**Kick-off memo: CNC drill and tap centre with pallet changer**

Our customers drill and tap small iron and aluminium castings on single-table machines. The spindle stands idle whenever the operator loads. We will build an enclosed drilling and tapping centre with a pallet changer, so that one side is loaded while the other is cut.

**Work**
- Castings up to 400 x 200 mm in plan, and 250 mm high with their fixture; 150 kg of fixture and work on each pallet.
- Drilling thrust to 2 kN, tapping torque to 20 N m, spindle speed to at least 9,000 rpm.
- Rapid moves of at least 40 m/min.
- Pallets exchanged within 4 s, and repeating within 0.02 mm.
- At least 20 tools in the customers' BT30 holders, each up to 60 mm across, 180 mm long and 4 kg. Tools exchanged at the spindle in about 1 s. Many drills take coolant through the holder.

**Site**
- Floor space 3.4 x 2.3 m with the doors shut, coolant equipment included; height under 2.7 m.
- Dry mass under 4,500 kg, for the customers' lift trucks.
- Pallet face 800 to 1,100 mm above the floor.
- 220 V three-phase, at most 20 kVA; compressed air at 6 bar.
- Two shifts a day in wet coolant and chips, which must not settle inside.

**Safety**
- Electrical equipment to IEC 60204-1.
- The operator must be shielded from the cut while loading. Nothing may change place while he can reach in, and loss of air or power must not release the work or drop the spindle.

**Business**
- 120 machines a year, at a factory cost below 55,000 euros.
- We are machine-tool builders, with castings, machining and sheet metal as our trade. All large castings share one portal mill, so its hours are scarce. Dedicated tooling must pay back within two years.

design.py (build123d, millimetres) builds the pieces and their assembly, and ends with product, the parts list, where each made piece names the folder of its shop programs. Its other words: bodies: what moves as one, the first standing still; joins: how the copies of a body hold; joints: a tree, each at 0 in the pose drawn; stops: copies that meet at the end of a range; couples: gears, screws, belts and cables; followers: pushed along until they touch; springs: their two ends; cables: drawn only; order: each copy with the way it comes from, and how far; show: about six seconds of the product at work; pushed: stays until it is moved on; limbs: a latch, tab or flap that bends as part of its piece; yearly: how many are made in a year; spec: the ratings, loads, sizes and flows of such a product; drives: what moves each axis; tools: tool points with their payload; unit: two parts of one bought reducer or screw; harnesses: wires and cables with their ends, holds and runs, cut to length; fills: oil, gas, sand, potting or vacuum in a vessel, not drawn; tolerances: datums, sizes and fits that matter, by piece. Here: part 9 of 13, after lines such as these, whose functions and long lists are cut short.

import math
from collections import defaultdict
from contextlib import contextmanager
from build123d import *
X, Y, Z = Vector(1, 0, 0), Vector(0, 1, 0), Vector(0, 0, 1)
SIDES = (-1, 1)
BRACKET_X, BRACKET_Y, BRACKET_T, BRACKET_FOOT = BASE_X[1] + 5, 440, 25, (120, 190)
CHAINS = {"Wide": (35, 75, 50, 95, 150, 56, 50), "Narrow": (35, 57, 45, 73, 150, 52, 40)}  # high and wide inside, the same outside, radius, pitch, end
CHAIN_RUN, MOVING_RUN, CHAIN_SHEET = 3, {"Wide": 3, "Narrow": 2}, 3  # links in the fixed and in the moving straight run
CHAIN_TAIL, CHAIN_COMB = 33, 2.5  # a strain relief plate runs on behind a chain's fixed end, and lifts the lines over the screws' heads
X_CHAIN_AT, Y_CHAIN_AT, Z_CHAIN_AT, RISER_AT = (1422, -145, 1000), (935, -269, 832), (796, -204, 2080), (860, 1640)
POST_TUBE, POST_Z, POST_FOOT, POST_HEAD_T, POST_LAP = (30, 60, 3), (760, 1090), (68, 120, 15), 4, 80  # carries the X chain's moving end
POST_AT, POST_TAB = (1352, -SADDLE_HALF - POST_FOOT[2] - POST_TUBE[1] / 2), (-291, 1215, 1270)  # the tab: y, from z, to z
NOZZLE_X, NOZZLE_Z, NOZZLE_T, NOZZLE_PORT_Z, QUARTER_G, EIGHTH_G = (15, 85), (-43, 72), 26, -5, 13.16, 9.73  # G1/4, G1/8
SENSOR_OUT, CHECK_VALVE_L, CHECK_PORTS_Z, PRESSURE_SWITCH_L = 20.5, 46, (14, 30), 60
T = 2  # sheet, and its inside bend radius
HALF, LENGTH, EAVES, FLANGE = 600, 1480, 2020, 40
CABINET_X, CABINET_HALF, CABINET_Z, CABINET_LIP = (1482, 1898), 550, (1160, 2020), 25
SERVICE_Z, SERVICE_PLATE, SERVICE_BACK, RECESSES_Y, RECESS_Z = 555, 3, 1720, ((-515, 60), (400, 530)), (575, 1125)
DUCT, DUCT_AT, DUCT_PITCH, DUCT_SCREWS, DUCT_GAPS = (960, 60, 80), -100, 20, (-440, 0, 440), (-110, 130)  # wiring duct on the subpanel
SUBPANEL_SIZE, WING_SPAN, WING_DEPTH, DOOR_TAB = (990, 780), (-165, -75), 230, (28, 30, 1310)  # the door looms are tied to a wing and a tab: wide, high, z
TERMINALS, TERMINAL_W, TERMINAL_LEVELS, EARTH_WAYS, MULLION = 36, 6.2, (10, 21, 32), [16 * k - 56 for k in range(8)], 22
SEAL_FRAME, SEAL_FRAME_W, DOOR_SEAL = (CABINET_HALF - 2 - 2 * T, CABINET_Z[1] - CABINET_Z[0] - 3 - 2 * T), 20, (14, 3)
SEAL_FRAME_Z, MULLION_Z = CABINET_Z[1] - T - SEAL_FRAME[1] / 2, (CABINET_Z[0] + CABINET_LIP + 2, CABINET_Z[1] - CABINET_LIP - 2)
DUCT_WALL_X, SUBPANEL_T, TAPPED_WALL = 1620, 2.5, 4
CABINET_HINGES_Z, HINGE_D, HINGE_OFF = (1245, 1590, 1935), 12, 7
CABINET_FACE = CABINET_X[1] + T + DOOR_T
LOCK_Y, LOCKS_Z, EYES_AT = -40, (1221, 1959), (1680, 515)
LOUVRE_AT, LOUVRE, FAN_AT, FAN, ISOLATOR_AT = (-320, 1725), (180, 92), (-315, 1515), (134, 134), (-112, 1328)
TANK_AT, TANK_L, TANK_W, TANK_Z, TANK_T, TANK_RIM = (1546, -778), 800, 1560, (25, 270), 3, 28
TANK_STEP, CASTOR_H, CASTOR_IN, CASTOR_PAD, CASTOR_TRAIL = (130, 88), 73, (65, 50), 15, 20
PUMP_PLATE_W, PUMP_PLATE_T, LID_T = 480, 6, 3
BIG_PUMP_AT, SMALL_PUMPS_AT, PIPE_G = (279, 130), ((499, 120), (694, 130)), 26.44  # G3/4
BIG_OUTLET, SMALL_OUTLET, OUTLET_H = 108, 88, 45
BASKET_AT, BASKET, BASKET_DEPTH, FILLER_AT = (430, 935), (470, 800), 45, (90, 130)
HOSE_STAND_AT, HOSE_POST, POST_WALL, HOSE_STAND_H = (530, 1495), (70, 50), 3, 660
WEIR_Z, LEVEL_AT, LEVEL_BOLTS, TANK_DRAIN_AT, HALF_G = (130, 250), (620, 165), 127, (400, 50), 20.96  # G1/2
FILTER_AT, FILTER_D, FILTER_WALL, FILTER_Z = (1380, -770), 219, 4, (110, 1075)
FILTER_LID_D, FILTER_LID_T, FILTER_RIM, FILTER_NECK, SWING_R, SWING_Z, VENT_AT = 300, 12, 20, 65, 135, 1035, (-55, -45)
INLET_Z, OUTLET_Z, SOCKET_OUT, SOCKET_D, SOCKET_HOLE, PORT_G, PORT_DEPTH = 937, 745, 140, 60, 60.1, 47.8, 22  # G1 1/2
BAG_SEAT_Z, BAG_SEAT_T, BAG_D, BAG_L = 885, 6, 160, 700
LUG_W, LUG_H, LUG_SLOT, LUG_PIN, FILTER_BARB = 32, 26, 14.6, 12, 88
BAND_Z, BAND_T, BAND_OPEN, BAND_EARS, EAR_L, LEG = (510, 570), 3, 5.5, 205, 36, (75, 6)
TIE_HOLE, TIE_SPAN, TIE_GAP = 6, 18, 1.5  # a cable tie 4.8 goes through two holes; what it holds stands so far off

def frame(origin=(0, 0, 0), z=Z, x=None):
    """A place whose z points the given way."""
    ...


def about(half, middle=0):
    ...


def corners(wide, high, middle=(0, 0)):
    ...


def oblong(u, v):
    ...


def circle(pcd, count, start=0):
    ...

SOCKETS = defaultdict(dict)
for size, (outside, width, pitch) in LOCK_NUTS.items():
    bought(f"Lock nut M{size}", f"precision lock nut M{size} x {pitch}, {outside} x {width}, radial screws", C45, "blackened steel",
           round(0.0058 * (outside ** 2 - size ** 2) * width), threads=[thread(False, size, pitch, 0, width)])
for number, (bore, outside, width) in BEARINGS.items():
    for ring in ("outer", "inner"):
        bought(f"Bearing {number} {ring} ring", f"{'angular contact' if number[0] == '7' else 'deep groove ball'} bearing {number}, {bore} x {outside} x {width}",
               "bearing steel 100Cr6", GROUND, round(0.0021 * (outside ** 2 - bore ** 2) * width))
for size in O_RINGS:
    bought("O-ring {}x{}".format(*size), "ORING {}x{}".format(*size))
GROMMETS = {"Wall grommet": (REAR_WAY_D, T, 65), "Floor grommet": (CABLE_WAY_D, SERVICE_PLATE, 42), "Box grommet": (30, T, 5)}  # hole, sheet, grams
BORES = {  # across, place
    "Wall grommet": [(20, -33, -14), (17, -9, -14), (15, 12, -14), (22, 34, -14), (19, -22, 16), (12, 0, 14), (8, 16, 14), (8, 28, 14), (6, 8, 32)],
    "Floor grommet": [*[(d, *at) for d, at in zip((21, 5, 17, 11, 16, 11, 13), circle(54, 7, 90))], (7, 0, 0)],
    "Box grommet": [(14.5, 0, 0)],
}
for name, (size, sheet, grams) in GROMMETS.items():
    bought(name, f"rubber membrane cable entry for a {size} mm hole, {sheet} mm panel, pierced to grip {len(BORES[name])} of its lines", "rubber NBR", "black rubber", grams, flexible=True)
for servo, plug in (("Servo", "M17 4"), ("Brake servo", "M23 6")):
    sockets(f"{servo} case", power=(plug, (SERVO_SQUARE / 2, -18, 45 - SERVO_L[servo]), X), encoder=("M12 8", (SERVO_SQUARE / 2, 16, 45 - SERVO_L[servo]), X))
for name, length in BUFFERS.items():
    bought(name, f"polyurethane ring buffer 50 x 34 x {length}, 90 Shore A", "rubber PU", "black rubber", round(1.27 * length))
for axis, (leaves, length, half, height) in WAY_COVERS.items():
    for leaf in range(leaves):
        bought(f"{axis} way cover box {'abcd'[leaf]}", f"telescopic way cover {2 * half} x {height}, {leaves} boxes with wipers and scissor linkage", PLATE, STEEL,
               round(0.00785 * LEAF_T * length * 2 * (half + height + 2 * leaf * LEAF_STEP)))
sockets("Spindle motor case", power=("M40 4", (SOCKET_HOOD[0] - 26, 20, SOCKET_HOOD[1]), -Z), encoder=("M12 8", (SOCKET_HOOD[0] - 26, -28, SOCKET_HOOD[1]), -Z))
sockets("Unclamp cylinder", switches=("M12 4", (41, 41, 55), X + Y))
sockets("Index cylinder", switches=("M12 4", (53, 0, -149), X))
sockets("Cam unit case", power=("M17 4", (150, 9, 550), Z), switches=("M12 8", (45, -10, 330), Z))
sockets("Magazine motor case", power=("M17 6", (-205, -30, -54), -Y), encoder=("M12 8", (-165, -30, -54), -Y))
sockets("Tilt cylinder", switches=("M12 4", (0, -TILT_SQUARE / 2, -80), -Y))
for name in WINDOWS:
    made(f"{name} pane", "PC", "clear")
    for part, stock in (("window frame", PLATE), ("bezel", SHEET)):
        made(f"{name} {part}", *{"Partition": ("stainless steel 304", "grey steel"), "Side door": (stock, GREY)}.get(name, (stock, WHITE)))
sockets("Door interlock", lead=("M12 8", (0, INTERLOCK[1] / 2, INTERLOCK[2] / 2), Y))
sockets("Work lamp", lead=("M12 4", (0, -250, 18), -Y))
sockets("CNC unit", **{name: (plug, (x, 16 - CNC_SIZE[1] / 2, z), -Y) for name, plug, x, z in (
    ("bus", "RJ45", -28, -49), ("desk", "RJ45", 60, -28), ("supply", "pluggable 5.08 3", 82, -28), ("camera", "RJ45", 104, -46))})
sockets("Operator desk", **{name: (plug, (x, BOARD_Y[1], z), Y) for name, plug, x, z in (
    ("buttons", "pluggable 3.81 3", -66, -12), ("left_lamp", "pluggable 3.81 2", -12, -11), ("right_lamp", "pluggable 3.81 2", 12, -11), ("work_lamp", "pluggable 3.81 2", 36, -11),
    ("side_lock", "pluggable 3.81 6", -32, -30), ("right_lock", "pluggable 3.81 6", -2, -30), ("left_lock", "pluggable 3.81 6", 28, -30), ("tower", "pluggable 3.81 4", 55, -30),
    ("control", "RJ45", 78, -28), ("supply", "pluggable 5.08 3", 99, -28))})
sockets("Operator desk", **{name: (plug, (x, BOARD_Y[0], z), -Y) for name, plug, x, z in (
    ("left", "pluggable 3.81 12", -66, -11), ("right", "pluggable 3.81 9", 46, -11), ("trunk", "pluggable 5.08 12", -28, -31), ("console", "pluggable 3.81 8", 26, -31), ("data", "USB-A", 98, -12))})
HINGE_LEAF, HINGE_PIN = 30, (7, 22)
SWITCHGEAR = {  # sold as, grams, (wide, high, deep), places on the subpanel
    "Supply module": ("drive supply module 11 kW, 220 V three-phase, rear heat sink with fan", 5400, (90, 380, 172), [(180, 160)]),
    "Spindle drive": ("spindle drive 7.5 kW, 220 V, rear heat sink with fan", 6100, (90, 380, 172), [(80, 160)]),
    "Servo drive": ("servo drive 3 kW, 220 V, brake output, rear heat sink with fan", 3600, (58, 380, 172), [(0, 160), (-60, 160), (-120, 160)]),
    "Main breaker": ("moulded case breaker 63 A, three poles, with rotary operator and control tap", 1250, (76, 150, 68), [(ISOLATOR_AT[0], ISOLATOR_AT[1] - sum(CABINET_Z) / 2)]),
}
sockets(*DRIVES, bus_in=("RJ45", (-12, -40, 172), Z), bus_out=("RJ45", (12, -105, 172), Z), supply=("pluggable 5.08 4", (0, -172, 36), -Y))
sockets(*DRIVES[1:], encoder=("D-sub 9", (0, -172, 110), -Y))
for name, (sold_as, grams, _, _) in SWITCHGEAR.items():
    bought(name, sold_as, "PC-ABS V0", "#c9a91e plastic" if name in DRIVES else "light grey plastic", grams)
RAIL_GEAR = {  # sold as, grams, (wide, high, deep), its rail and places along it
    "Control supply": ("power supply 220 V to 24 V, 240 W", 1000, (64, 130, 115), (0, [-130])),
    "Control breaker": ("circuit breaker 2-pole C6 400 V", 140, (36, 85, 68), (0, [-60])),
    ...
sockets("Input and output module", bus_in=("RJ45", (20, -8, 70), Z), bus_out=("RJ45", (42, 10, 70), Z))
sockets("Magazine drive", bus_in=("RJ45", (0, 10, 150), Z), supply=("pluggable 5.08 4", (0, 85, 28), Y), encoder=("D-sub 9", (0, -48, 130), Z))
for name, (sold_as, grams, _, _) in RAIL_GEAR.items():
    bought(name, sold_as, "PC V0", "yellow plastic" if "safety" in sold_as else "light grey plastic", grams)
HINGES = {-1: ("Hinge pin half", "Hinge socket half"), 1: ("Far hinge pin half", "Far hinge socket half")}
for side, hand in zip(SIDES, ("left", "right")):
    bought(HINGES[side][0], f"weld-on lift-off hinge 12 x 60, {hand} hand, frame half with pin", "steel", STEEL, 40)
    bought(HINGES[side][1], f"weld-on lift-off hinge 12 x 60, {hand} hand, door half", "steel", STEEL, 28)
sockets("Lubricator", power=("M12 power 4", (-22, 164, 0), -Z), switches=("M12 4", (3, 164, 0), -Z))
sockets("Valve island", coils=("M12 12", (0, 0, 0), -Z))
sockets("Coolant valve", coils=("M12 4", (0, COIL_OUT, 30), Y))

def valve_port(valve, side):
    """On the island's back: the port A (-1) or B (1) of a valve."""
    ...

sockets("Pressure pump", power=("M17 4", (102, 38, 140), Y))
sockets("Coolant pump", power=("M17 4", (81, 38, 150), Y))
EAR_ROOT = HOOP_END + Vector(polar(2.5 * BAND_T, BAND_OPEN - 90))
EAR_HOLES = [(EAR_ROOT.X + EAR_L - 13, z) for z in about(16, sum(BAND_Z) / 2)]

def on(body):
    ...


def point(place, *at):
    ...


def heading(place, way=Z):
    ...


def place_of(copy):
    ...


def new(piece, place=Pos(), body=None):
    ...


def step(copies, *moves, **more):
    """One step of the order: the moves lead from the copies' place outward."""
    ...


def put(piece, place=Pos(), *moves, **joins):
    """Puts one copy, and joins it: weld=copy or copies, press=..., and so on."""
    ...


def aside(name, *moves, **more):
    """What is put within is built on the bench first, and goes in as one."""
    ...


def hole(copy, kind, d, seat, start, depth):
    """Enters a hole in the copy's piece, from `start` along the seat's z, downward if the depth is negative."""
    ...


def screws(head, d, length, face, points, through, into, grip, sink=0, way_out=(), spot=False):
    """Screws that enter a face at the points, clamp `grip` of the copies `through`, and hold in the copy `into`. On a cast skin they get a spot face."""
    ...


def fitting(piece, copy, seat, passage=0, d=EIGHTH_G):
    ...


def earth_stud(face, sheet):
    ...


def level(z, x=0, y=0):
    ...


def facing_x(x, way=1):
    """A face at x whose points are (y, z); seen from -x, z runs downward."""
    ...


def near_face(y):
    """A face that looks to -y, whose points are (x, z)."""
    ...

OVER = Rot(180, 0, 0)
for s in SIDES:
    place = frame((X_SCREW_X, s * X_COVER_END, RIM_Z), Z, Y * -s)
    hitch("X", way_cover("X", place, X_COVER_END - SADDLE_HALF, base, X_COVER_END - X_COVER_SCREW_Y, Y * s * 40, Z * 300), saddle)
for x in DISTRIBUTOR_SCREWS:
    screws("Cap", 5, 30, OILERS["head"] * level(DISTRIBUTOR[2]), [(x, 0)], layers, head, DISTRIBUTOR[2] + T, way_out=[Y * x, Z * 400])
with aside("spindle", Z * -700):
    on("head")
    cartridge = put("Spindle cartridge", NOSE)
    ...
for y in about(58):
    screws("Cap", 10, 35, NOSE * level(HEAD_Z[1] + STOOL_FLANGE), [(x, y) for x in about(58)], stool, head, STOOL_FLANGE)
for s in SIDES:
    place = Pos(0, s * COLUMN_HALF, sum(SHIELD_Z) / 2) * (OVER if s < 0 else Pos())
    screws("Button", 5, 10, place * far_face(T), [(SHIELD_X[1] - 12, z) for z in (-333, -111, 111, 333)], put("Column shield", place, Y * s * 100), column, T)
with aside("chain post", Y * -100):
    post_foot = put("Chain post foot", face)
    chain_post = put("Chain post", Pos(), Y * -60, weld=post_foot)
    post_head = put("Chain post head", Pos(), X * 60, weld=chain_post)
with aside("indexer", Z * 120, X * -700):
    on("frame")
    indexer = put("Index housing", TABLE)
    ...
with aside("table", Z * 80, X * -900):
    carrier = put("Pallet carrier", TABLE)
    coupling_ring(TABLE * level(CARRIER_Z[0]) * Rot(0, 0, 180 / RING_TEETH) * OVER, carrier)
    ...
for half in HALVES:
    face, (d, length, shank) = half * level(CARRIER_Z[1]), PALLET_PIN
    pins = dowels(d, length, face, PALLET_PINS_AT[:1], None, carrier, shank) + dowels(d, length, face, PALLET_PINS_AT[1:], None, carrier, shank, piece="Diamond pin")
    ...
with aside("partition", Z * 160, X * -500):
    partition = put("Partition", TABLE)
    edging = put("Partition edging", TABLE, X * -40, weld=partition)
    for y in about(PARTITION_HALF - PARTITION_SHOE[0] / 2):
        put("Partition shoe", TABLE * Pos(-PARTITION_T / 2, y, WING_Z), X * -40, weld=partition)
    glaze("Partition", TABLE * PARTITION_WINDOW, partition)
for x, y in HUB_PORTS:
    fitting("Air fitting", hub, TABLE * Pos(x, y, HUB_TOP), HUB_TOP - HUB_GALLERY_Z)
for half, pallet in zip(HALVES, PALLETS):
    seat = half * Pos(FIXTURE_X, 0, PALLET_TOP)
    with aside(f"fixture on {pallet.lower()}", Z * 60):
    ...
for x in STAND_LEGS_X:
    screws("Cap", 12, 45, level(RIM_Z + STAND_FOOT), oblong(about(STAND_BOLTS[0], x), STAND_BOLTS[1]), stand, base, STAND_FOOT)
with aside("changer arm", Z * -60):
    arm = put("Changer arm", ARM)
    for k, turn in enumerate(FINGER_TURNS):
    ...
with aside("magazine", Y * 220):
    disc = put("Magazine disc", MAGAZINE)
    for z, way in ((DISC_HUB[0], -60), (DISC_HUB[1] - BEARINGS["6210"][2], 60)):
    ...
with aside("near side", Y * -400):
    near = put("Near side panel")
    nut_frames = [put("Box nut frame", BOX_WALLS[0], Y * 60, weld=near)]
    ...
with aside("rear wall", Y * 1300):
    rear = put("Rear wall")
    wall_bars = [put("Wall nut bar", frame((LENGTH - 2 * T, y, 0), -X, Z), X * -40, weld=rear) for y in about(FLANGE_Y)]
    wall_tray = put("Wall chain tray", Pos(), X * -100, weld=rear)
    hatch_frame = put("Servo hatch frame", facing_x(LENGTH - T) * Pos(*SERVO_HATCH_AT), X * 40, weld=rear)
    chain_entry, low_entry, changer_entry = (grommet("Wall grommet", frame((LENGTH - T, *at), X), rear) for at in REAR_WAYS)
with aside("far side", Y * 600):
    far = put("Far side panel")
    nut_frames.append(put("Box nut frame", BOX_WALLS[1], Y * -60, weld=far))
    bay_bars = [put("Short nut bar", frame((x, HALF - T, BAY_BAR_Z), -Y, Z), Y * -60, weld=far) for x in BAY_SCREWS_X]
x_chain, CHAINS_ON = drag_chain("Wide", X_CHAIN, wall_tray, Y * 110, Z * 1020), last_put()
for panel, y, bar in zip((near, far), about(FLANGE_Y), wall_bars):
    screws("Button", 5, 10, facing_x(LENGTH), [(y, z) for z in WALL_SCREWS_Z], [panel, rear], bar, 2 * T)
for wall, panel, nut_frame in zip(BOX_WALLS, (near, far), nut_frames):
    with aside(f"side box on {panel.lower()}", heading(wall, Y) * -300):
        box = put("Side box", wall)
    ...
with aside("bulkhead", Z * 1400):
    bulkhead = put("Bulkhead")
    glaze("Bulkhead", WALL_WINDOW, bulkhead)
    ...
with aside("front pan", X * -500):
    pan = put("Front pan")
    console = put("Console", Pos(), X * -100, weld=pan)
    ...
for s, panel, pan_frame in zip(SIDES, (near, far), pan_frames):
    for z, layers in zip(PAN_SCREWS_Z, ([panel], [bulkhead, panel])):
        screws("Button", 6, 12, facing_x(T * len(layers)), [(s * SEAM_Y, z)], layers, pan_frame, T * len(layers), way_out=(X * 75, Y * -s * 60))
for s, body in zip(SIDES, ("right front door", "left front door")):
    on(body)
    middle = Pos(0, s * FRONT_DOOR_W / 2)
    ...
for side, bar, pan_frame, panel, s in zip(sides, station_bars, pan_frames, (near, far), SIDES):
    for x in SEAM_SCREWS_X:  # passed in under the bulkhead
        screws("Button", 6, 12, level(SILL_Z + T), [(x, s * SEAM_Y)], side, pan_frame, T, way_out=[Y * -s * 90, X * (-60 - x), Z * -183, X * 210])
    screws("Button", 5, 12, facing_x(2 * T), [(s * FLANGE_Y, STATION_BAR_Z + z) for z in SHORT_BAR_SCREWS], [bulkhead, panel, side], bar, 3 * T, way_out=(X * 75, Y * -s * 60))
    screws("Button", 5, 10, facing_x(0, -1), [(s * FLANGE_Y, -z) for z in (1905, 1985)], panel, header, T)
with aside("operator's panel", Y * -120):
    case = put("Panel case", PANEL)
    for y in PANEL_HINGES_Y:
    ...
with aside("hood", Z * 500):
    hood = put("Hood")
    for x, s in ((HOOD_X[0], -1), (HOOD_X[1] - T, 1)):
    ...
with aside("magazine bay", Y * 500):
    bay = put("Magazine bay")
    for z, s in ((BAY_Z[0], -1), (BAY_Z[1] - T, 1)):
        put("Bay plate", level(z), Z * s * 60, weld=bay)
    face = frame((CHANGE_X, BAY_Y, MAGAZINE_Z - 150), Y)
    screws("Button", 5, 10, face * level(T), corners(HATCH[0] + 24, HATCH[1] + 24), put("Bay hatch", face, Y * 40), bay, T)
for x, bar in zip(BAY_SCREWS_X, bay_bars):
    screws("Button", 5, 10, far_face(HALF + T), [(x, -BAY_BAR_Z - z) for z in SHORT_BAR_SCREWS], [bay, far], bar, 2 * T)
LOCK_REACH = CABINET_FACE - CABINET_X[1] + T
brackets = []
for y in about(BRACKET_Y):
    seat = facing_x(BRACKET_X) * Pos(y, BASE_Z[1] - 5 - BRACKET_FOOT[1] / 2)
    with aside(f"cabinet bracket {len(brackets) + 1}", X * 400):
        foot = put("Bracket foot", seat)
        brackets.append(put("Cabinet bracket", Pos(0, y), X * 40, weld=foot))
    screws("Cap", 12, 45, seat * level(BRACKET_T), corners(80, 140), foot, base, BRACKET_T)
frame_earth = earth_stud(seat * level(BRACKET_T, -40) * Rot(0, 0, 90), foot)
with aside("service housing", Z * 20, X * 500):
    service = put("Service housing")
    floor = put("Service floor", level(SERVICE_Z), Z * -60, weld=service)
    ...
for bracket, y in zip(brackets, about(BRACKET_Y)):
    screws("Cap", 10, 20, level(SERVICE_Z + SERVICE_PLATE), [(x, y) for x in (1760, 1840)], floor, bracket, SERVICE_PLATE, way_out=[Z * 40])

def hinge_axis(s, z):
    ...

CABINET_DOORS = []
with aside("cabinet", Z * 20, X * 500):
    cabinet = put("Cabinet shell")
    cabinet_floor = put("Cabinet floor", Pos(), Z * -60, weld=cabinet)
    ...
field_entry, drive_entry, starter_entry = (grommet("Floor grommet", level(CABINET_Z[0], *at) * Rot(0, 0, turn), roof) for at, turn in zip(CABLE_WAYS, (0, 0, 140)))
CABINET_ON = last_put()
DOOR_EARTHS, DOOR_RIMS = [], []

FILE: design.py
for s, piece in ((1, "Far cabinet door"), (-1, "Near cabinet door")):  # the near door shuts onto the far one's mullion
    on(piece.lower())
    with aside(piece.lower(), Z * HINGE_LEAF, X * 100, turn={"at": hinge_axis(s, 0).position, "axis": Z * s, "angle": 90}):  # hung open, and swung shut
        door, lining = put(piece), facing_x(CABINET_FACE - T, -1)
        sealed = frame((CABINET_X[1] + T, s * (CABINET_HALF / 2 + 1), SEAL_FRAME_Z), X)
        rim = put("Seal frame", sealed if s > 0 else sealed * level(T) * Rot(0, 180, 0), X * -40, weld=door)
        if s > 0:
            put("Door mullion", Pos(), X * -40, weld=door)
        for z in CABINET_HINGES_Z:
            put(HINGES[s][1], hinge_axis(s, z), Y * s * 40, weld=door)
        DOOR_EARTHS.insert(0, earth_stud(lining * Pos(s * 470, -1280), door))
        put(f"{piece.split()[0]} door seal", sealed, X * -40, glue=rim)
    CABINET_DOORS.insert(0, door)
    DOOR_RIMS.insert(0, rim)
skin = facing_x(CABINET_FACE)
LOCKS = [skin * Pos(LOCK_Y, z) * Rot(0, 0, turn) for z, turn in zip(LOCKS_Z, (180, 0))]
for face, body in zip(LOCKS, ("lower lock", "upper lock")):
    by_fan_opening = (point(skin, *FAN_AT, 0) - face.position, X * 150)
    on("near cabinet door")
    lock = [new("Lock body", face), new("Lock insert", face, body)]
    step(lock, X * 60)
    put("Panel nut", face * level(-T - 5), X * -40, *by_fan_opening)
    on(body)
    tongue = put("Lock tongue", face * level(-LOCK_REACH), X * -30, *by_fan_opening)
    screws("Button", 5, 10, face * level(-LOCK_REACH - 3) * OVER, [(0, 0)], tongue, lock[1], 3, way_out=by_fan_opening)
on("near cabinet door")
for piece, at in (("Outlet louvre", LOUVRE_AT), ("Filter fan", FAN_AT)):
    put(piece, skin * Pos(*at), X * 100, snap=CABINET_DOORS[0])
isolator = [new("Isolator plate", skin * Pos(*ISOLATOR_AT)), new("Isolator handle", skin * Pos(*ISOLATOR_AT), "isolator")]
step(isolator, X * 260)
screws("Cap", 4, 12, place_of(isolator[0]) * level(14), corners(84, 92)[::2], isolator[0], CABINET_DOORS[0], 9, 5)

# ---- Coolant tank
on("frame")
TANK = Pos(*TANK_AT)
LID, DECK = (TANK * level(TANK_Z[1] + t) for t in (LID_T, PUMP_PLATE_T))

with aside("tank", Y * -10, X * 900):
    trough = put("Tank trough", TANK)
    put("Tank weir", TANK * Pos(0, PUMP_PLATE_W), Y * -520, weld=trough)
    put("Tank end", TANK, Y * -60, weld=trough)
    far_end = put("Far tank end", TANK * Pos(0, TANK_W - TANK_T), Y * 60, weld=trough)
    drain, gauge = (TANK * frame((x, TANK_W, z), Y) for x, z in (TANK_DRAIN_AT, LEVEL_AT))
    hole(far_end, "clear", 24, drain, 0, -TANK_T)
    put("Drain boss", drain, Y * 30, weld=far_end)
    castor_pads = [put("Castor pad", TANK * Pos(*at, CASTOR_H), Z * -100, weld=trough) for at in corners(TANK_L - 2 * CASTOR_IN[0], TANK_W - 2 * CASTOR_IN[1], (TANK_L / 2, TANK_W / 2))]
    put("Drain plug", drain * level(12), Y * 30)
    put("Level gauge", gauge, Y * 40)
    for y in about(LEVEL_BOLTS / 2):
        hole(far_end, "clear", 10.5, gauge * Pos(0, y), 0, -TANK_T)
        put("Nut M10", gauge * level(-TANK_T, 0, y) * OVER, Y * -30)
    for pad in castor_pads:
        put("Castor", place_of(pad) * Rot(0, 0, 180 * (place_of(pad).position.X > TANK_AT[0] + TANK_L / 2)), Z * -100)
        hole(pad, "tap", 12, place_of(pad), 0, CASTOR_PAD)
    pump_plate, lid = (put(piece, TANK * level(TANK_Z[1]), Z * 100) for piece in ("Pump plate", "Tank lid"))
    rims = (17, TANK_L - 17)
    screws("Button", 6, 12, DECK, oblong(rims, (30, PUMP_PLATE_W - 30)), pump_plate, trough, PUMP_PLATE_T)
    screws("Button", 6, 12, LID, oblong(rims, (PUMP_PLATE_W + 30, TANK_W - 30))[1::2], lid, trough, LID_T)
    screws("Button", 6, 12, DECK * Pos(*FILLER_AT, T), [(0, y) for y in about(78)], put("Filler cover", DECK * Pos(*FILLER_AT), Z * 60), pump_plate, T)
    for piece, at, bolts, outlet, pipe in (("Pressure pump", BIG_PUMP_AT, 150, BIG_OUTLET, "Pressure pipe"),
                                           ("Coolant pump", SMALL_PUMPS_AT[0], 114, SMALL_OUTLET, "Flood pipe"),
                                           ("Coolant pump", SMALL_PUMPS_AT[1], 114, SMALL_OUTLET, "Flush pipe")):
        screws("Cap", 6, 20, DECK * Pos(*at, 10), corners(bolts, bolts), put(piece, DECK * Pos(*at), Z * 300), pump_plate, 10)
        put(pipe, DECK * Pos(at[0], at[1] - outlet, OUTLET_H), Z * 40)
    with aside("chip basket", Z * 100):
        basket = put("Chip basket", LID * Pos(*BASKET_AT), rests=lid)
        put("Lifting handle", LID * Pos(BASKET_AT[0] - 150, BASKET_AT[1] - BASKET[1] / 2 - 12, T), Z * 60, weld=basket)
    foot_at = LID * Pos(*HOSE_STAND_AT)
    with aside("hose stand", Z * 100):
        foot = put("Hose post foot", foot_at)
        SHELF = foot_at * level(6 + HOSE_STAND_H)
        put("Hose shelf", SHELF, Z * 60, weld=put("Hose post", foot_at * level(6), Z * 60, weld=foot))
    screws("Button", 6, 12, foot_at * level(6), corners(106, 66)[::2], foot, lid, 6)

# ---- Bag filter
FILTER = Pos(*FILTER_AT)
THIRDS = [Rot(0, 0, 120 * k) for k in range(3)]
with aside("filter", Y * -600):
    band = put("Filter band", FILTER * Rot(0, 0, BAND_EARS))
    for third in THIRDS:
        put("Filter leg", FILTER * Rot(0, 0, -90) * third, heading(Rot(0, 0, -90) * third, X) * 60, weld=band)
    with aside("filter vessel", Z * 600):
        vessel = put("Filter shell", FILTER, clamp=band)
        put("Filter bottom", FILTER * level(FILTER_Z[0]), Z * -60, weld=vessel)
        basket_seat = put("Basket seat", FILTER * level(BAG_SEAT_Z), Z * 220, weld=vessel)
        neck = put("Filter rim", FILTER * level(FILTER_Z[1]), Z * 60, weld=vessel)
        PORTS = [FILTER * frame((s * SOCKET_OUT, 0, z), X * s) for s, z in ((-1, INLET_Z), (1, OUTLET_Z))]
        for mouth in PORTS:
            put("Filter socket", mouth, heading(mouth) * 80, weld=vessel)
        lugs = [put("Filter lug", FILTER * third * level(SWING_Z), heading(third, X) * 60, weld=neck) for third in THIRDS]
    over_ears = 2 * EAR_ROOT.Y + BAND_T
    ears = place_of(band) * near_face(-over_ears / 2)
    screws("Cap", 8, 25, ears, EAR_HOLES, [], None, over_ears)
    step([new("Nut M8", ears * Pos(*at, -over_ears) * OVER) for at in EAR_HOLES], heading(ears) * -20)
    for mouth in PORTS:
        put("Filter barb", mouth, heading(mouth) * 60)
    for lug in lugs:
        eye = place_of(lug) * Pos(SWING_R, 0)
        put("Swing bolt", eye, heading(eye, X) * 60)
        put("Pin 12x32", eye * frame((0, -LUG_W / 2, 0), Y), heading(eye, Y) * 60, press=lug)
    put("Filter basket", FILTER * level(BAG_SEAT_Z), Z * 950, rests=basket_seat)
    put("O-ring 204x5", FILTER * level(FILTER_Z[1] - 2), Z * 60)
    with aside("filter lid", Z * 80):
        filter_lid, face = put("Filter lid", FILTER * level(FILTER_Z[1])), FILTER * level(FILTER_Z[1] + FILTER_LID_T)
        put("Lifting handle", face * Rot(0, 0, 75), Z * 60, weld=filter_lid)
        fitting("Vent cock", filter_lid, face * Pos(*VENT_AT), d=QUARTER_G)
    step([new("Eye nut", FILTER * Pos(*at, FILTER_Z[1] + FILTER_LID_T) * Rot(0, 0, 15)) for at in circle(2 * SWING_R, 3)], Z * 60)


# Supplies: 220 V three-phase, 42 A, by the main breaker and the main contactor to the supply module, the four starters and the magazine's drive; 220 V, 6 A, by the control breaker
# to the control supply, lubricator (25 W) and fan (19 W); 24 V, 8.5 A of 10, by three fused terminals to the station (6.3 A), the drives (4 A) and the logic (3.15 A); air at 6 bar.
# The taps to the control breaker and the starters are thinner than the main breaker guards; each is under 3 m long, stays in the cabinet and ends at a breaker or fuse (IEC 60204-1, 7.2.8).
# The safety relay has two circuits of two channels. Both stop buttons and the side door's lock drop the main contactor, the drives' enables and all valves: the Z brake sets.
# The front doors' locks drop the table's lift and turn. The locks are sprung shut; the front doors are released only while the table is down in its coupling.
# The machine cuts only while its sensor finds the table within 0.2 of its seat and the clamp has 4.5 bar; the table turns only at a lift of 7.5.
# The input and output module limits each output to 0.5 A. Two wires that share a terminal lie in a twin ferrule. Each door's and the frame's ring lug lies on its stud's bare flange.
# Screens are bonded all round in the plugs' shells, and at the drives' earth terminals. Every line and plug carries a printed sleeve with its name.
# The drives' heat sinks lie in the vented duct; the door's fan takes the other 220 W out of the cabinet at a rise of 12 K.

HARNESSES = []
STANDS_OUT = {"M12 power": 46, "M12": 40, "M17": 52, "M23": 64, "M40": 90, "RJ45": 22, "USB-A": 24, "D-sub": 34, "pluggable": 10, "ring": 11, "ferrule": 5, "screw": 2}
DATA_CORES = ("white", "brown", "green", "yellow", "grey", "pink", "blue", "red", "black", "violet", "grey-pink", "red-blue")  # DIN 47100
POWER_CORES, SENSOR_CORES = ("brown", "black", "grey", "blue", "white", "red", "violet", "pink", "orange", "grey-pink", "red-blue", "white-black"), ("brown", "white", "blue", "black")


def rounded(start, turns, end, r):
    """A way that leaves one place straight along its z, rounds the given corners at the radius r, and reaches another along its z: all its corners, points on it, and its length."""
    lead = min(4 + r / 10, (end.position - start.position).length / 4)
    reach = [lead, lead]
    for _ in range(40):
        way = [start.position, point(start, 0, 0, reach[0]), *turns, point(end, 0, 0, -reach[1]), end.position]
        legs = [b - a for a, b in zip(way, way[1:])]
        angles = [math.radians(a.get_angle(b)) for a, b in zip(legs, legs[1:])]
        sides = [lead, *[r * math.tan(min(angle, 2.4) / 2) for angle in angles], lead]
        room = [min(1, leg.length / (a + b + 0.01)) for leg, a, b in zip(legs, sides, sides[1:])]
        reach = [(old + lead + sides[k] * room[k]) / 2 for old, k in zip(reach, (1, -2))]
    points, length, last = [], sum(leg.length for leg in legs), way[0]
    for corner, a, b, angle, side, *shares in zip(way[1:], legs, legs[1:], angles, sides[1:], room, room[1:]):
        if angle > 0.1:
            a, b, side = a.normalized(), b.normalized(), side * min(shares)
            fitted, straight = side / math.tan(angle / 2), corner - a * side - last
            length -= 2 * side - fitted * angle
            count, inward, parts = math.ceil(straight.length / 100), (b - a * math.cos(angle)).normalized(), math.ceil(angle / 0.6)
            points += [last + straight * k / count for k in range(1, count)]
            points += [last + straight + (a * math.sin(turn) + inward * (1 - math.cos(turn))) * fitted for turn in (angle * k / parts for k in range(parts + 1))]
            last = points[-1]
    bent = [corner for corner, angle in zip(way[1:], angles) if angle > 0.02]
    return bent, [at for at, before in zip(points, [way[0], *points]) if (at - before).length > 3], length


def tie_holes(copy, seat, through=5):
    for y in about(TIE_SPAN / 2):
        hole(copy, "clear", TIE_HOLE, seat * Pos(0, y), 0, -through)

class Harness:
    """Each end and hold is a place whose z lies along the lines. `d` is the bundle's size at the next ties, `bend` the radius of the next runs; it is laid `after` that step."""

    def __init__(self, name, after, d=0, bend=0):
        self.d, self.bend, self.places, self.pins, self.wired = d, bend, {}, {}, set()
        self.ends, self.holds, self.runs, self.wires, self.cables = {}, {}, [], [], []
        HARNESSES.append({"name": name, "after": after, "ends": self.ends, "holds": self.holds, "runs": self.runs, "wires": self.wires, "cables": self.cables})

    def end(self, name, copy, by, place, nets=(), **more):
        """`nets` stand in the order of the pins; None leaves one free."""
        ways = {"along": heading(place)} if by == "strip" else {"out": heading(place), "row": heading(place, X)}
        self.ends[name] = {**({"on": copy} if copy else {}), "by": by, "at": place.position, **ways, **more}
        self.pins[name] = dict(zip(nets, more.get("pins") or map(str, range(1, len(nets) + 1))))
        self.places[name] = place * level(0 if "drawn" in more else next((out for kind, out in STANDS_OUT.items() if by.startswith(kind)), 0))
        return name

    def at(self, name, x=None, y=None, z=None):
        """Where an end or a hold stands, or a point in line with it."""
        return Vector(*(own if given is None else given for own, given in zip(self.places[name].position, (x, y, z))))

    def fit(self, after, *names):
        """These ends and holds are plugged or closed at another step."""
        for name in names:
            (self.ends.get(name) or self.holds[name])["after"] = after

    def finish_in_cabinet(self):
        """What lies behind the rear wall waits in a coil until the cabinet stands."""
        self.fit(CABINET_ON, *[name for name, place in self.places.items() if place.position.X > LENGTH])

    def plug(self, name, copy, socket_name, nets=(), **more):
        by, seat, high = SOCKETS[copy.rpartition("-")[0]][socket_name]
        return self.end(name, copy, by, place_of(copy) * seat * level(high), nets, keyed=f"{'coding pins and ' * by.startswith('pluggable')}sleeve '{name}'", **more)

    def terminals(self, name, copy, place, nets, pitch=4.5, abreast=4, by="ferrule"):
        """Screw terminals in tiers, about a place."""
        abreast, tiers = min(abreast, len(nets)), math.ceil(len(nets) / abreast)
        grid = [(pitch * (k % abreast - (abreast - 1) / 2), (pitch + 3) * (k // abreast - (tiers - 1) / 2), 0) for k in range(len(nets))]
        return self.end(name, copy, by, place, nets, pins={str(k + 1): point(place, *at) for k, at in enumerate(grid)})

    def gear(self, name, copy, side, along, out, nets, pitch=4.5, abreast=4):
        """Terminals in the lower (-1) or upper (1) face of a unit in the cabinet."""
        piece = copy.rpartition("-")[0]
        half = SWITCHGEAR[piece][2][1] / 2 - 18 if piece in SWITCHGEAR else RAIL_GEAR[piece][2][1] / 2
        return self.terminals(name, copy, place_of(copy) * frame((along, side * half, out), Y * side), nets, pitch, abreast)

    def row(self, name, nets, side=-1, near=None):
        """The terminals of these nets on the row's field side (-1) or panel side (1); a bridged net is taken nearest to the others."""
        nets = [net for net in nets if net]
        found = [[(k, tier) for k, terminal in enumerate(ROW) for tier, carried in enumerate(terminal) if carried == net] for net in nets]
        near = min(found, key=len)[0][0] if near is None else near
        taken = [min(places, key=lambda at: abs(at[0] - near)) for places in found]
        seats = [Vector(TERMINAL_W * (k + 0.5 - TERMINALS / 2), side * 24, TERMINAL_LEVELS[tier]) for k, tier in taken]
        middle = (min(at.X for at in seats) + max(at.X for at in seats)) / 2, side * 24, TERMINAL_LEVELS[1]
        pins = {f"{k + 1}{'abc'[tier]}": point(place_of(terminal_row), *at) for (k, tier), at in zip(taken, seats)}
        return self.end(name, terminal_row, "ferrule", place_of(terminal_row) * frame(middle, Y * side), nets, pins=pins)

    def earth(self, name, way, side=1):
        return self.end(name, earth_bar, "ferrule", place_of(earth_bar) * frame((EARTH_WAYS[way], 6 * side, 6), Y * side), ["PE"])

    def lug(self, name, stud):
        return self.end(name, stud, "ring M6", place_of(stud) * frame((0, 0, 1), Y, Z), ["PE"])

    def push_in(self, name, copy, place=None):
        return self.end(name, copy, "fitting", place or into(copy) * OVER * level(6 * copy.startswith(("Air", "Round", "Tee"))))

    def valve(self, name, island, valve, side=-1):
        return self.push_in(name, ISLANDS[island], place_of(ISLANDS[island]) * frame((*valve_port(valve, side), 0), -Z))

    def hold(self, kind, place, **by):
        name = f"{kind}{len(self.holds) + 1}"
        self.holds[name], self.places[name] = {**by, "at": place.position, "along": heading(place)}, place
        return name

    def fork(self, at, along):
        return self.hold("fork", frame(at, along))

    def entry(self, copy, bore=0, way=-1):
        """A bore of a grommet, passed against its z (-1) or along it."""
        piece = copy.rpartition("-")[0]
        return self.hold("entry", place_of(copy) * frame((*BORES[piece][bore][1:], -GROMMETS[piece][1] / 2), Z * way), by=copy)

    def tie(self, copy, at, normal, along, through=5):
        """A cable tie at a point of a face. It goes through two holes so deep, or else round the piece."""
        seat = frame(at, normal, along)
        if through:
            tie_holes(copy, seat, through)
        return self.hold("tie", seat * frame((0, 0, TIE_GAP + self.d / 2), X), tie=copy)

    def run(self, *stops, bend=None, **more):
        """Names of ends and holds, with the corners between them."""
        via, turns, last = [stops[0]], [], stops[0]
        for stop in stops[1:]:
            if not isinstance(stop, str):
                turns.append(Vector(stop))
                continue
            arrives = self.places[stop] * (OVER if "out" in self.ends.get(stop, ()) else Pos())
            bent, points, length = rounded(self.places[last], turns, arrives, bend or self.bend)
            via += [*bent, stop] if more.get("dressed") else [round(length + 0.5), *points, stop]
            turns, last = [], stop
        self.runs.append({"via": via, **more} if more else via)
        return last

    def chain(self, chain, lane, bed, carrier, behind=18):
        """Through a drag chain, tied at the outside of its bend behind each end; gives both ties."""
        size, place = chain.split()[0], place_of(chain)
        inside, _, high, _, r, pitch, end = CHAINS[size]
        lane, ahead, up, plate, over = lane * heading(place, Y).dot(X + Y), heading(place, X), heading(place), (high - inside) / 2 + CHAIN_COMB, 2 * r + high + 1
        straights = CHAIN_RUN * pitch + end + 18, MOVING_RUN[size] * pitch + end + behind
        near, far = (point(place, CHAIN_RUN * pitch - straight, lane, z) for straight, z in zip(straights, (plate, over)))
        fixed, moving = self.tie(chain, near, up, ahead, plate), self.tie(carrier, far, -up, ahead)
        tie_holes(bed, frame(near - up * plate, up, ahead))
        self.runs.append({"via": [fixed, round(sum(straights) + math.pi * (over - plate - self.d - 2 * TIE_GAP) / 2), moving], "chain": True})
        self.places[moving] *= OVER
        return fixed, moving

    def cable(self, kind, d, a, b, amps=0.1, thin=None):
        """Its cores are the nets of its second end. `thin` gives the size and the amps of those after the earth."""
        pins = {net: pin for net, pin in self.pins[b].items() if net}
        colours = POWER_CORES if "PE" in pins else SENSOR_CORES if self.ends[b]["by"] == "M12 4" else DATA_CORES
        cores = [[net, self.pins[a][net], pin, *(("green-yellow", 0) if net == "PE" else (colours[int(pin) - 1], amps))] for net, pin in pins.items()]
        for core in cores if thin else ():
            if int(core[2]) > int(pins["PE"]):
                core[3:] = f"{core[3]} {thin[0]} mm2", thin[1]
        self.cables.append({"kind": kind, "d": d, "from": a, "to": b, **({"cores": cores} if cores else {})})

    def tube(self, d, a, b, colour="blue"):
        self.cable(f"{colour} PU hose {d}x{ {4: 2.5, 6: 4, 8: 5}[d]}", d, a, b)

    def bond(self, size, *ends):
        self.wire(size, "green-yellow", 0, *ends, nets=["PE"])

    def wire(self, size, colour, amps, *ends, nets=None):
        """Wires each net from end to end, through those that carry it. Without ends: all nets that are left, through all ends."""
        for net in nets or dict.fromkeys(net for end in ends or self.pins for net in self.pins[end] if ends or net not in self.wired):
            pins = [f"{end}.{self.pins[end][net]}" for end in ends or self.pins if net in self.pins[end]]
            self.wires += [[net, a, b, f"{size} mm2 {'green-yellow' if net == 'PE' else colour} flex", amps * (net != "PE")] for a, b in zip(pins, pins[1:])]
            self.wired.add(net)

    def sensor(self, name, copy, place=None):
        """A moulded lead from the terminal row to a sensor's M12 plug: 1 is 24 V, 3 is 0 V, 4 and 2 are its signals; gives both ends."""
        first, *second = SENSORS[name]
        nets = [LOGIC, *(second or [None]), "0V", first]
        ends = self.row(f"row {name}", nets[::-1]), self.end(name, copy, "M12 4", place, nets, keyed=f"sleeve '{name}'") if place else self.plug(name, copy, "switches", nets)
        self.cable("4x0.34 grey PUR robot cable", 5.2, *ends)
        return ends

    def coils(self, name, copy, kind, d):
        nets = [*COILS[name], "0V"] if len(COILS[name]) > 1 else [None, None, "0V", *COILS[name]]
        ends = self.row(f"row {name}", nets), self.plug(name, copy, "coils", nets)
        self.cable(kind, d, *ends, 0.35)
        return ends

    def motor(self, name, copy, source, kind, d, amps, brake=0):
        """From a drive or starter to a motor's plug, and from the encoder back if it has one; gives the ends in the cabinet, and those at the motor."""
        nets = [f"{name} {phase}" for phase in "UVW"] + ["PE"] + [f"{name} BRAKE{sign}" for sign in "+-" if brake]
        out = {"Motor starter": 50, "Magazine drive": 60}.get(source.rpartition("-")[0], 146)
        ends = [(self.gear(f"{name} output", source, -1, 0, out, nets, 7 if brake else 10), self.plug(f"{name} motor", copy, "power", nets))]
        self.cable(kind, d, *ends[0], amps, brake and (0.5, brake))
        if "encoder" in SOCKETS[copy.rpartition("-")[0]]:
            last = ("THERMISTOR+", "THERMISTOR-") if name == "Spindle" else ("BATTERY+", "BATTERY-")
            nets = [f"{name} {net}" for net in ("0V", "5V", "DATA+", "DATA-", "REQUEST+", "REQUEST-", *last)]
            ends.append((self.plug(f"{name} feedback", source, "encoder", nets, fitted_in_place=True), self.plug(f"{name} encoder", copy, "encoder", nets)))
            self.cable("8x0.25 screened green robot cable, twisted pairs", 6.8, *ends[1], 0.1)
        return zip(*ends)

    def drop(self, end, out, high):
        """The corners from a lane of the wiring duct, through the nearest slot, to an end."""
        along, side, _ = (SUBPANEL.inverse() * self.places[end]).position
        slot, side = DUCT_PITCH * round(along / DUCT_PITCH), math.copysign(1, side - DUCT_AT)
        return [point(SUBPANEL, slot, DUCT_AT + v, out) for v in (high, side * (DUCT[1] / 2 + 6))]

    def comb(self, out, high, *ends):
        """Lays a loom along one lane of the wiring duct, with a branch to each end; gives its forks."""
        ends = sorted(ends, key=lambda end: self.places[end].position.Y)
        slots = sorted({round(self.drop(end, out, high)[0].Y) for end in ends})
        forked = slots[next(k for k in range(1, len(slots)) if slots[k] - slots[k - 1] > DUCT_PITCH):-1]
        forks = [self.fork(point(SUBPANEL, slot - 18, DUCT_AT + high, out), Y) for slot in forked]
        for end in ends:
            turns = self.drop(end, out, high)
            passed = [fork for fork, slot in zip(forks, forked) if slot <= round(turns[0].Y)]
            self.run(*([passed[-1], *turns, end] if passed else [end, *turns[::-1], forks[0]]), **BY_HAND)
        self.run(*forks, **IN_DUCT)
        return forks


def into(copy):
    """The end of a tube in a fitting, or the mouth of a sensor's plug."""
    mouths = {"Elbow": ((22, 0, 15), -X), "Speed": ((22, 0, 15), -X), "Purge": ((0, 0, 14), -Z), "Tee": ((0, 0, 31), -Z),
              "Inductive": ((0, 0, -65), Z), "Pressure": ((0, 0, PRESSURE_SWITCH_L), -Z)}
    return place_of(copy) * frame(*mouths.get(copy.split()[0], ((0, 0, 12), -Z)))


# ---- Nets, and the terminal row: its three levels, terminal by terminal
PHASES, SWITCHED, CONTROL_AC = ["L1", "L2", "L3"], ["T1", "T2", "T3"], ["C1", "C2", None, "PE"]
STATION, DRIVE_24V, LOGIC = "24V STATION", "24V DRIVES", "24V LOGIC"
SAFETY = ["STOP A OUT", "STOP A BACK", "STOP B OUT", "STOP B BACK", "FRONT A OUT", "FRONT A BACK", "FRONT B OUT", "FRONT B BACK", "RESET"]
SENSORS = {"tool switches": ["TOOL CLAMPED", "TOOL FREE"], "table sensor": ["TABLE SEATED", "TABLE LIFTED"], "clamp switch": ["CLAMP PRESSURE"], "index switches": ["PALLET 1 IN", "PALLET 2 IN"],
           "oil switch": ["OIL LEVEL"], "pot counter": ["POT COUNT"], "tilt switches": ["POT IS UP", "POT IS DOWN"], "cam switches": ["ARM HOME", "ARM GRIPS", "ARM STOPS"]}
COILS = {"oiled island": ["LIFT", "INDEX 1", "INDEX 2", "GRIP 1", "RELEASE 1", "GRIP 2", "RELEASE 2", "UNCLAMP"], "dry island": ["PURGE", "TAPER BLOW", "POT UP", "POT DOWN", "CHIP BLAST"],
         "coolant valve": ["THROUGH COOLANT"]}
INPUTS, OUTPUTS = ([net for nets in group.values() for net in nets] for group in (SENSORS, COILS))
ROW = [("C1", "C2", "PE"), ("C1", "C2", "PE"), *[(net, "0V", "PE") for net in ("24V", DRIVE_24V, LOGIC, STATION)], *[SAFETY[k:k + 3] for k in (0, 3, 6)],
       *[(LOGIC, "0V", net) for net in INPUTS], *[(nets[k], "0V", *nets[k + 1:k + 2]) for nets in COILS.values() for k in range(0, len(nets), 2)]]

BREAKER, CONTACTOR, SUPPLY_MODULE, MAGAZINE_AMPLIFIER, IO_MODULE = "Main breaker-1", "Main contactor-1", "Supply module-1", "Magazine drive-1", "Input and output module-1"
AXIS_DRIVES = {"Spindle": "Spindle drive-1", **{name: f"Servo drive-{k + 1}" for k, name in enumerate("XYZ")}}
STARTERS = {name: f"Motor starter-{k + 1}" for k, name in enumerate(("Pressure pump", "Flood pump", "Flush pump", "Cam"))}
BY_HAND, IN_DUCT, TIED, CAT5 = {"dressed": True}, {"dressed": True, "in": wiring_duct}, {"cover": "ties"}, "grey Cat5e"
BACK_X, PANEL_FACE = SERVICE_BACK + T - TAPPED_WALL, SUBPANEL.position.X
DUCT_MIDDLE = point(SUBPANEL, 0, DUCT_AT, 0).Z


# ---- In the cabinet
def wire_mains():
    h = Harness("Mains", CABINET_ON, bend=80)
    nets, lying = [*PHASES, "PE"], 11.5
    outside = h.end("supply", None, "open", frame((1400, 700, lying), -Y), nets)
    clamp, entry = h.hold("gland", GLAND * level(14) * OVER, by=gland), h.entry(field_entry, 0, 1)
    strip = h.end("strip", None, "strip", h.places[entry] * level(22), nets)
    h.run(outside, (1400, -270, lying), (1400, -270, 330), (1540, -280, 410), clamp, (1665, -325, 680), (1560, -190, 850), (1560, -150, 980), (1665, -153, 1050), entry, strip)
    h.run(strip, h.gear("breaker", BREAKER, -1, 0, 40, PHASES, 22), bend=24, **BY_HAND)
    h.run(strip, (1640, -110, 1215), (1632, -36, 1225), h.earth("earth bar", 0, -1), bend=20, **BY_HAND)
    h.cable("4x16 black rubber cable", 22, outside, strip, 42)
    h.wire(16, "black", 42, strip, "breaker", "earth bar")

    h = Harness("Contactor feed", GEAR_ON, bend=24)
    turns = [Vector(PANEL_FACE + 64, y, DUCT_MIDDLE) for y in DUCT_GAPS]
    in_duct = h.fork(turns[0] + Y * 40, Y), h.fork(turns[1] - Y * 40, Y)
    h.run(h.gear("breaker", BREAKER, 1, 0, 44, PHASES, 22), turns[0] - Z * 40, turns[0], in_duct[0], **BY_HAND, **TIED)
    h.run(*in_duct, **IN_DUCT)
    h.run(in_duct[1], turns[1], turns[1] - Z * 240, h.gear("contactor", CONTACTOR, -1, 0, 70, PHASES, 17), **BY_HAND, **TIED)
    h.wire(16, "black", 42)

    h = Harness("Supply module feed", GEAR_ON, bend=30)
    h.run(h.gear("contactor", CONTACTOR, 1, 0, 88, SWITCHED, 17), h.gear("supply module", SUPPLY_MODULE, -1, 0, 140, SWITCHED, 22), **BY_HAND)
    h.wire(16, "black", 33)

    h = Harness("Starter feed", GEAR_ON, bend=17)
    ends = [h.gear("contactor", CONTACTOR, 1, 0, 68, SWITCHED, 17),
            *[h.gear(name, copy, 1, 0, 62, [*SWITCHED, "PE"], 9) for name, copy in (*STARTERS.items(), ("Magazine", MAGAZINE_AMPLIFIER))]]
    for a, b in zip(ends, ends[1:]):
        h.run(a, (h.at(a) + h.at(b)) / 2 + Z * (28 + abs(h.at(a).Z - h.at(b).Z) / 2), b, **BY_HAND)
    h.wire(6, "black", 14)

    drives = [SUPPLY_MODULE, *AXIS_DRIVES.values()]
    for k, (pair, amps) in enumerate(zip(zip(drives, drives[1:]), (38, 22, 16, 11))):
        h = Harness(f"DC link {k + 1}", GEAR_ON, bend=22)
        ends = [h.gear(copy, copy, 1, 0, 70 + 50 * (k % 2), ["DC+", "DC-", "PE"], 15) for copy in pair]
        h.run(ends[0], (h.at(ends[0]) + h.at(ends[1])) / 2 + Z * 32, ends[1], **BY_HAND)
        h.wire(16 if k == 0 else 10, "black", amps)

def wire_panel():
    h = Harness("Panel 220 V", GEAR_ON, bend=13)
    tap, line_in = h.gear("tap", BREAKER, 1, -8, 16, PHASES[:2], 6), h.gear("control breaker in", "Control breaker-1", 1, 0, 20, PHASES[:2], 18)
    fused, supply = h.gear("control breaker", "Control breaker-1", -1, 0, 20, CONTROL_AC[:2], 18), h.gear("control supply", "Control supply-1", -1, -10, 20, ["C1", "C2", "PE"], 6)
    row, bar = h.row("row", CONTROL_AC, 1, near=1), h.earth("earth bar", 4)
    forks, beside = h.comb(22, 6, tap, fused, supply, row, bar), place_of("Control breaker-1").position.Y + 2 * DUCT_PITCH
    h.run(forks[0], *[(PANEL_FACE + 22, beside, z) for z in (DUCT_MIDDLE + 6, 1708)], line_in, **BY_HAND)
    h.wire(4, "black", 6, tap, line_in)
    h.wire(1.5, "red", 1.6, supply, fused, row, nets=CONTROL_AC[:2])
    h.bond(2.5, bar, row)
    h.bond(1.5, row, supply)

    for name, copy, at, way, size, high in (("Supply module", SUPPLY_MODULE, (-1, 20, 24), 6, 16, 0), ("Starter", "Motor starter-1", (1, 0, 36), 7, 6, -8)):
        h = Harness(f"{name} earth", GEAR_ON, bend=20)
        bar, unit = h.earth("earth bar", way), h.gear("unit", copy, *at, ["PE"])
        h.run(bar, *h.drop(bar, 22, high)[::-1], h.drop(unit, 24, high)[0], unit, **BY_HAND)
        h.bond(size, bar, unit)

    h = Harness("Panel 24 V", GEAR_ON, bend=12)
    trips, enables = [LOGIC, *[f"TRIP {k + 1}" for k in range(len(STARTERS))]], ["ENABLE A", "ENABLE B"]
    guarded = ["24V VALVES", "24V TABLE", "GUARDS SHUT"]
    supply = h.gear("control supply", "Control supply-1", -1, 10, 50, ["24V", "0V"], 6)
    feeds = [h.row(f"row {net}", [net, "0V"], 1, near=k + 2) for k, net in enumerate(("24V", DRIVE_24V, LOGIC))]
    relay = h.gear("safety outputs", "Safety relay-1", -1, 10, 45, [LOGIC, "0V", "CONTACTOR", "MIRROR", *enables, *guarded])
    h.gear("safety inputs", "Safety relay-1", -1, -10, 45, SAFETY)
    module = h.gear("module supply", IO_MODULE, -1, -40, 30, [LOGIC, "0V", *guarded, trips[-1]], abreast=3)
    groups = {"inputs 1": INPUTS[:7], "inputs 2": INPUTS[7:], "outputs 1": OUTPUTS[:8], "outputs 2": OUTPUTS[8:]}
    h.row("row safety", SAFETY, 1)
    for k, (name, nets) in enumerate(groups.items()):
        h.row(f"row {name}", nets, 1)
        h.gear(f"module {name}", IO_MODULE, -1, DUCT_PITCH * (k - 1), 30, nets + [f"RUN {name}" for name in STARTERS if k == 3], abreast=3)
    coils = [h.gear("contactor", CONTACTOR, 1, 0, 35, ["CONTACTOR", "0V", LOGIC, "MIRROR"]),
             *[h.gear(name, copy, 1, 0, 14, [f"RUN {name}", "0V", *trips[k:k + 2]]) for k, (name, copy) in enumerate(STARTERS.items())]]
    drives = [h.plug(f"{name} drive", copy, "supply", [DRIVE_24V, "0V", *enables]) for name, copy in (*list(AXIS_DRIVES.items())[::-1], ("Supply", SUPPLY_MODULE), ("Magazine", MAGAZINE_AMPLIFIER))]
    h.comb(44, -8, *h.ends)
    h.wire(2.5, "dark blue", 8.5, supply, feeds[0])
    h.wire(1, "dark blue", 2.6, feeds[1], *drives, nets=[DRIVE_24V, "0V"])
    h.wire(0.75, "dark blue", 1.6, feeds[2], relay, module, *coils, nets=[LOGIC, "0V"])
    h.wire(0.5, "dark blue", 0.5)

    units = [IO_MODULE, *list(AXIS_DRIVES.values())[::-1], SUPPLY_MODULE, MAGAZINE_AMPLIFIER]
    for k, (a, b) in enumerate(zip(units, units[1:])):
        h = Harness(f"Bus {k + 1}", GEAR_ON, bend=28)
        ends = h.plug("out", a, "bus_out"), h.plug("in", b, "bus_in")
        start, end = (h.at(name) for name in ends)
        out = max(start.X, end.X) + 38
        if b == MAGAZINE_AMPLIFIER:  # it goes in by one slot of the duct, and out by another
            lane = PANEL_FACE + DUCT[2] - 12
            h.run(ends[0], (out, start.Y, start.Z), (out, 260, 1565), (lane, 260, 1565), (lane, 260, DUCT_MIDDLE),
                  (lane, 420, DUCT_MIDDLE), (lane, 420, 1425), (out, 420, 1425), (out, end.Y, end.Z), ends[1], **BY_HAND)
        else:
            h.run(ends[0], *[(out, at.Y, at.Z) for at in (start, end)], ends[1])
        h.cable(CAT5, 6, *ends)


def wire_doors():
    """Each loom crosses along its door's hinges, in a slack spiral wrap."""
    for s, name, stud, rim, body in zip(SIDES, ("Near", "Far"), DOOR_EARTHS, DOOR_RIMS, CABINET_DOORS):
        h = Harness(f"{name} door", CABINET_ON, 10.6 if s < 0 else 4.9, 24)
        wing, lane = s * (SUBPANEL_SIZE[0] / 2 + SUBPANEL_T), (36, 18)
        first = h.tie(subpanel, (PANEL_FACE + 120, wing, DUCT_MIDDLE), Y * -s, X)
        out = Vector(PANEL_FACE + lane[0], h.at(first).Y, DUCT_MIDDLE + lane[1])
        bar = h.earth("earth bar", 2 + (s > 0))
        h.run(bar, *h.drop(bar, *lane)[::-1], out, out + X * 22 - Z * lane[1], first, bend=16, **IN_DUCT)
        last = h.run(first, h.tie(subpanel, (PANEL_FACE + WING_DEPTH - 18, wing, DUCT_MIDDLE - 48), Y * -s, -Z), bend=30)
        tab = h.tie(rim, (CABINET_X[1] + T, s * (CABINET_HALF / 2 + 1 + SEAL_FRAME[0] / 2 - SEAL_FRAME_W - DOOR_TAB[0] / 2), DOOR_TAB[2]), -X, -Z, T)
        h.run(last, (1810, s * 408, 1392), (1868, s * 396, 1362), tab, cover="spiral")
        h.run(tab, (1905, s * 505, 1232), (1911, s * 470, 1228), h.lug("door", stud), bend=14)
        h.bond(6, bar, "door")
        h.fit(isolator[0], tab, "door")
        if s < 0:
            ends = h.row("row", CONTROL_AC, near=0), h.terminals("fan", "Filter fan-1", frame((1885, FAN_AT[0] - FAN[0] / 2 + 16, FAN_AT[1]), -Y), ["C1", "C2", "PE"], 6)
            h.run(ends[0], (1650, -460, 1320), (1705, -485, 1340), (1678, -488, 1440), first, bend=21)
            mount = h.hold("mount", frame((CABINET_FACE - T - 4, -440, 1380), Z), by="glue", on=body)
            h.run(tab, (1890, -480, 1210), mount, ends[1], bend=21)
            h.fit(isolator[0], mount, ends[1])
            h.cables.append({"kind": "3x0.75 black flex cable", "d": 5.7, "from": "row", "to": "fan",
                             "cores": [[net, h.pins["row"][net], h.pins["fan"][net], colour, amps] for net, colour, amps in (("C1", "brown", 0.1), ("C2", "black", 0.1), ("PE", "green-yellow", 0))]})

    h = Harness("Frame earth", CABINET_ON, 7.3, 30)
    ends = h.earth("earth bar", 1, -1), h.lug("frame", frame_earth)
    h.run(ends[0], h.entry(drive_entry, 7), (1675, -10, 1020), h.tie(back, (BACK_X, 115, 800), -X, -Z), h.entry(floor_entry, 7),
          h.tie(brackets[1], (1500, BRACKET_Y - BRACKET_T / 2, 480), -Y, -X, BRACKET_T), (1290, 345, 425), ends[1])
    h.bond(16, *ends)


# ---- Through the drag chains. Each harness keeps its lane, in the wide chain and in the narrow ones.
WIDE_LANES, NARROW_LANES = {"Spindle": -27, "Z": -9, "Y": 9, "Head": 27}, {"Spindle": -18, "Z": 0, "Head": 18}
POST_FRONT, POST_SIDE, LOOM_BEND = POST_AT[0] - POST_TUBE[0] / 2, POST_AT[1] - POST_TUBE[1] / 2, 81


def to_saddle(h, lane, start, *turns):
    """From the service room through the rear wall and the X chain, and down to the chain post."""
    k = list(WIDE_LANES).index(lane)
    fixed, moving = h.chain(x_chain, WIDE_LANES[lane], wall_tray, post_head)
    entry = h.run(start, *turns, h.entry(chain_entry, k), **TIED)
    h.run(entry, *[(1400, -470, 988)] * (lane == "Z"), fixed, bend=min(h.bend, 72), **TIED)  # the Z servo's cables dip under the spindle's
    h.finish_in_cabinet()
    on_tab = h.tie(post_head, (h.at(moving).X, POST_TAB[0], sum(POST_TAB[1:]) / 2), -Y, -Z)
    if lane == "Y":
        tie = h.tie(post_head, (POST_AT[0] + POST_TUBE[0] / 2, POST_SIDE - 13, POST_Z[1] - POST_LAP / 2), -X, -Z)
    else:
        tie = h.tie(chain_post, (POST_FRONT, Y_CHAIN_AT[1] + NARROW_LANES[lane], 998 - 8 * k), -X, -Z, 0)
    crossing = point(h.places[on_tab], 0, 0, 42 + 5 * k), h.at(tie, z=POST_Z[1] + {"Spindle": 36, "Head": 24}.get(lane, 16))  # each lane crosses over a little below the last
    return h.run(moving, on_tab, *crossing, tie, bend=max(h.bend, 60), **TIED)
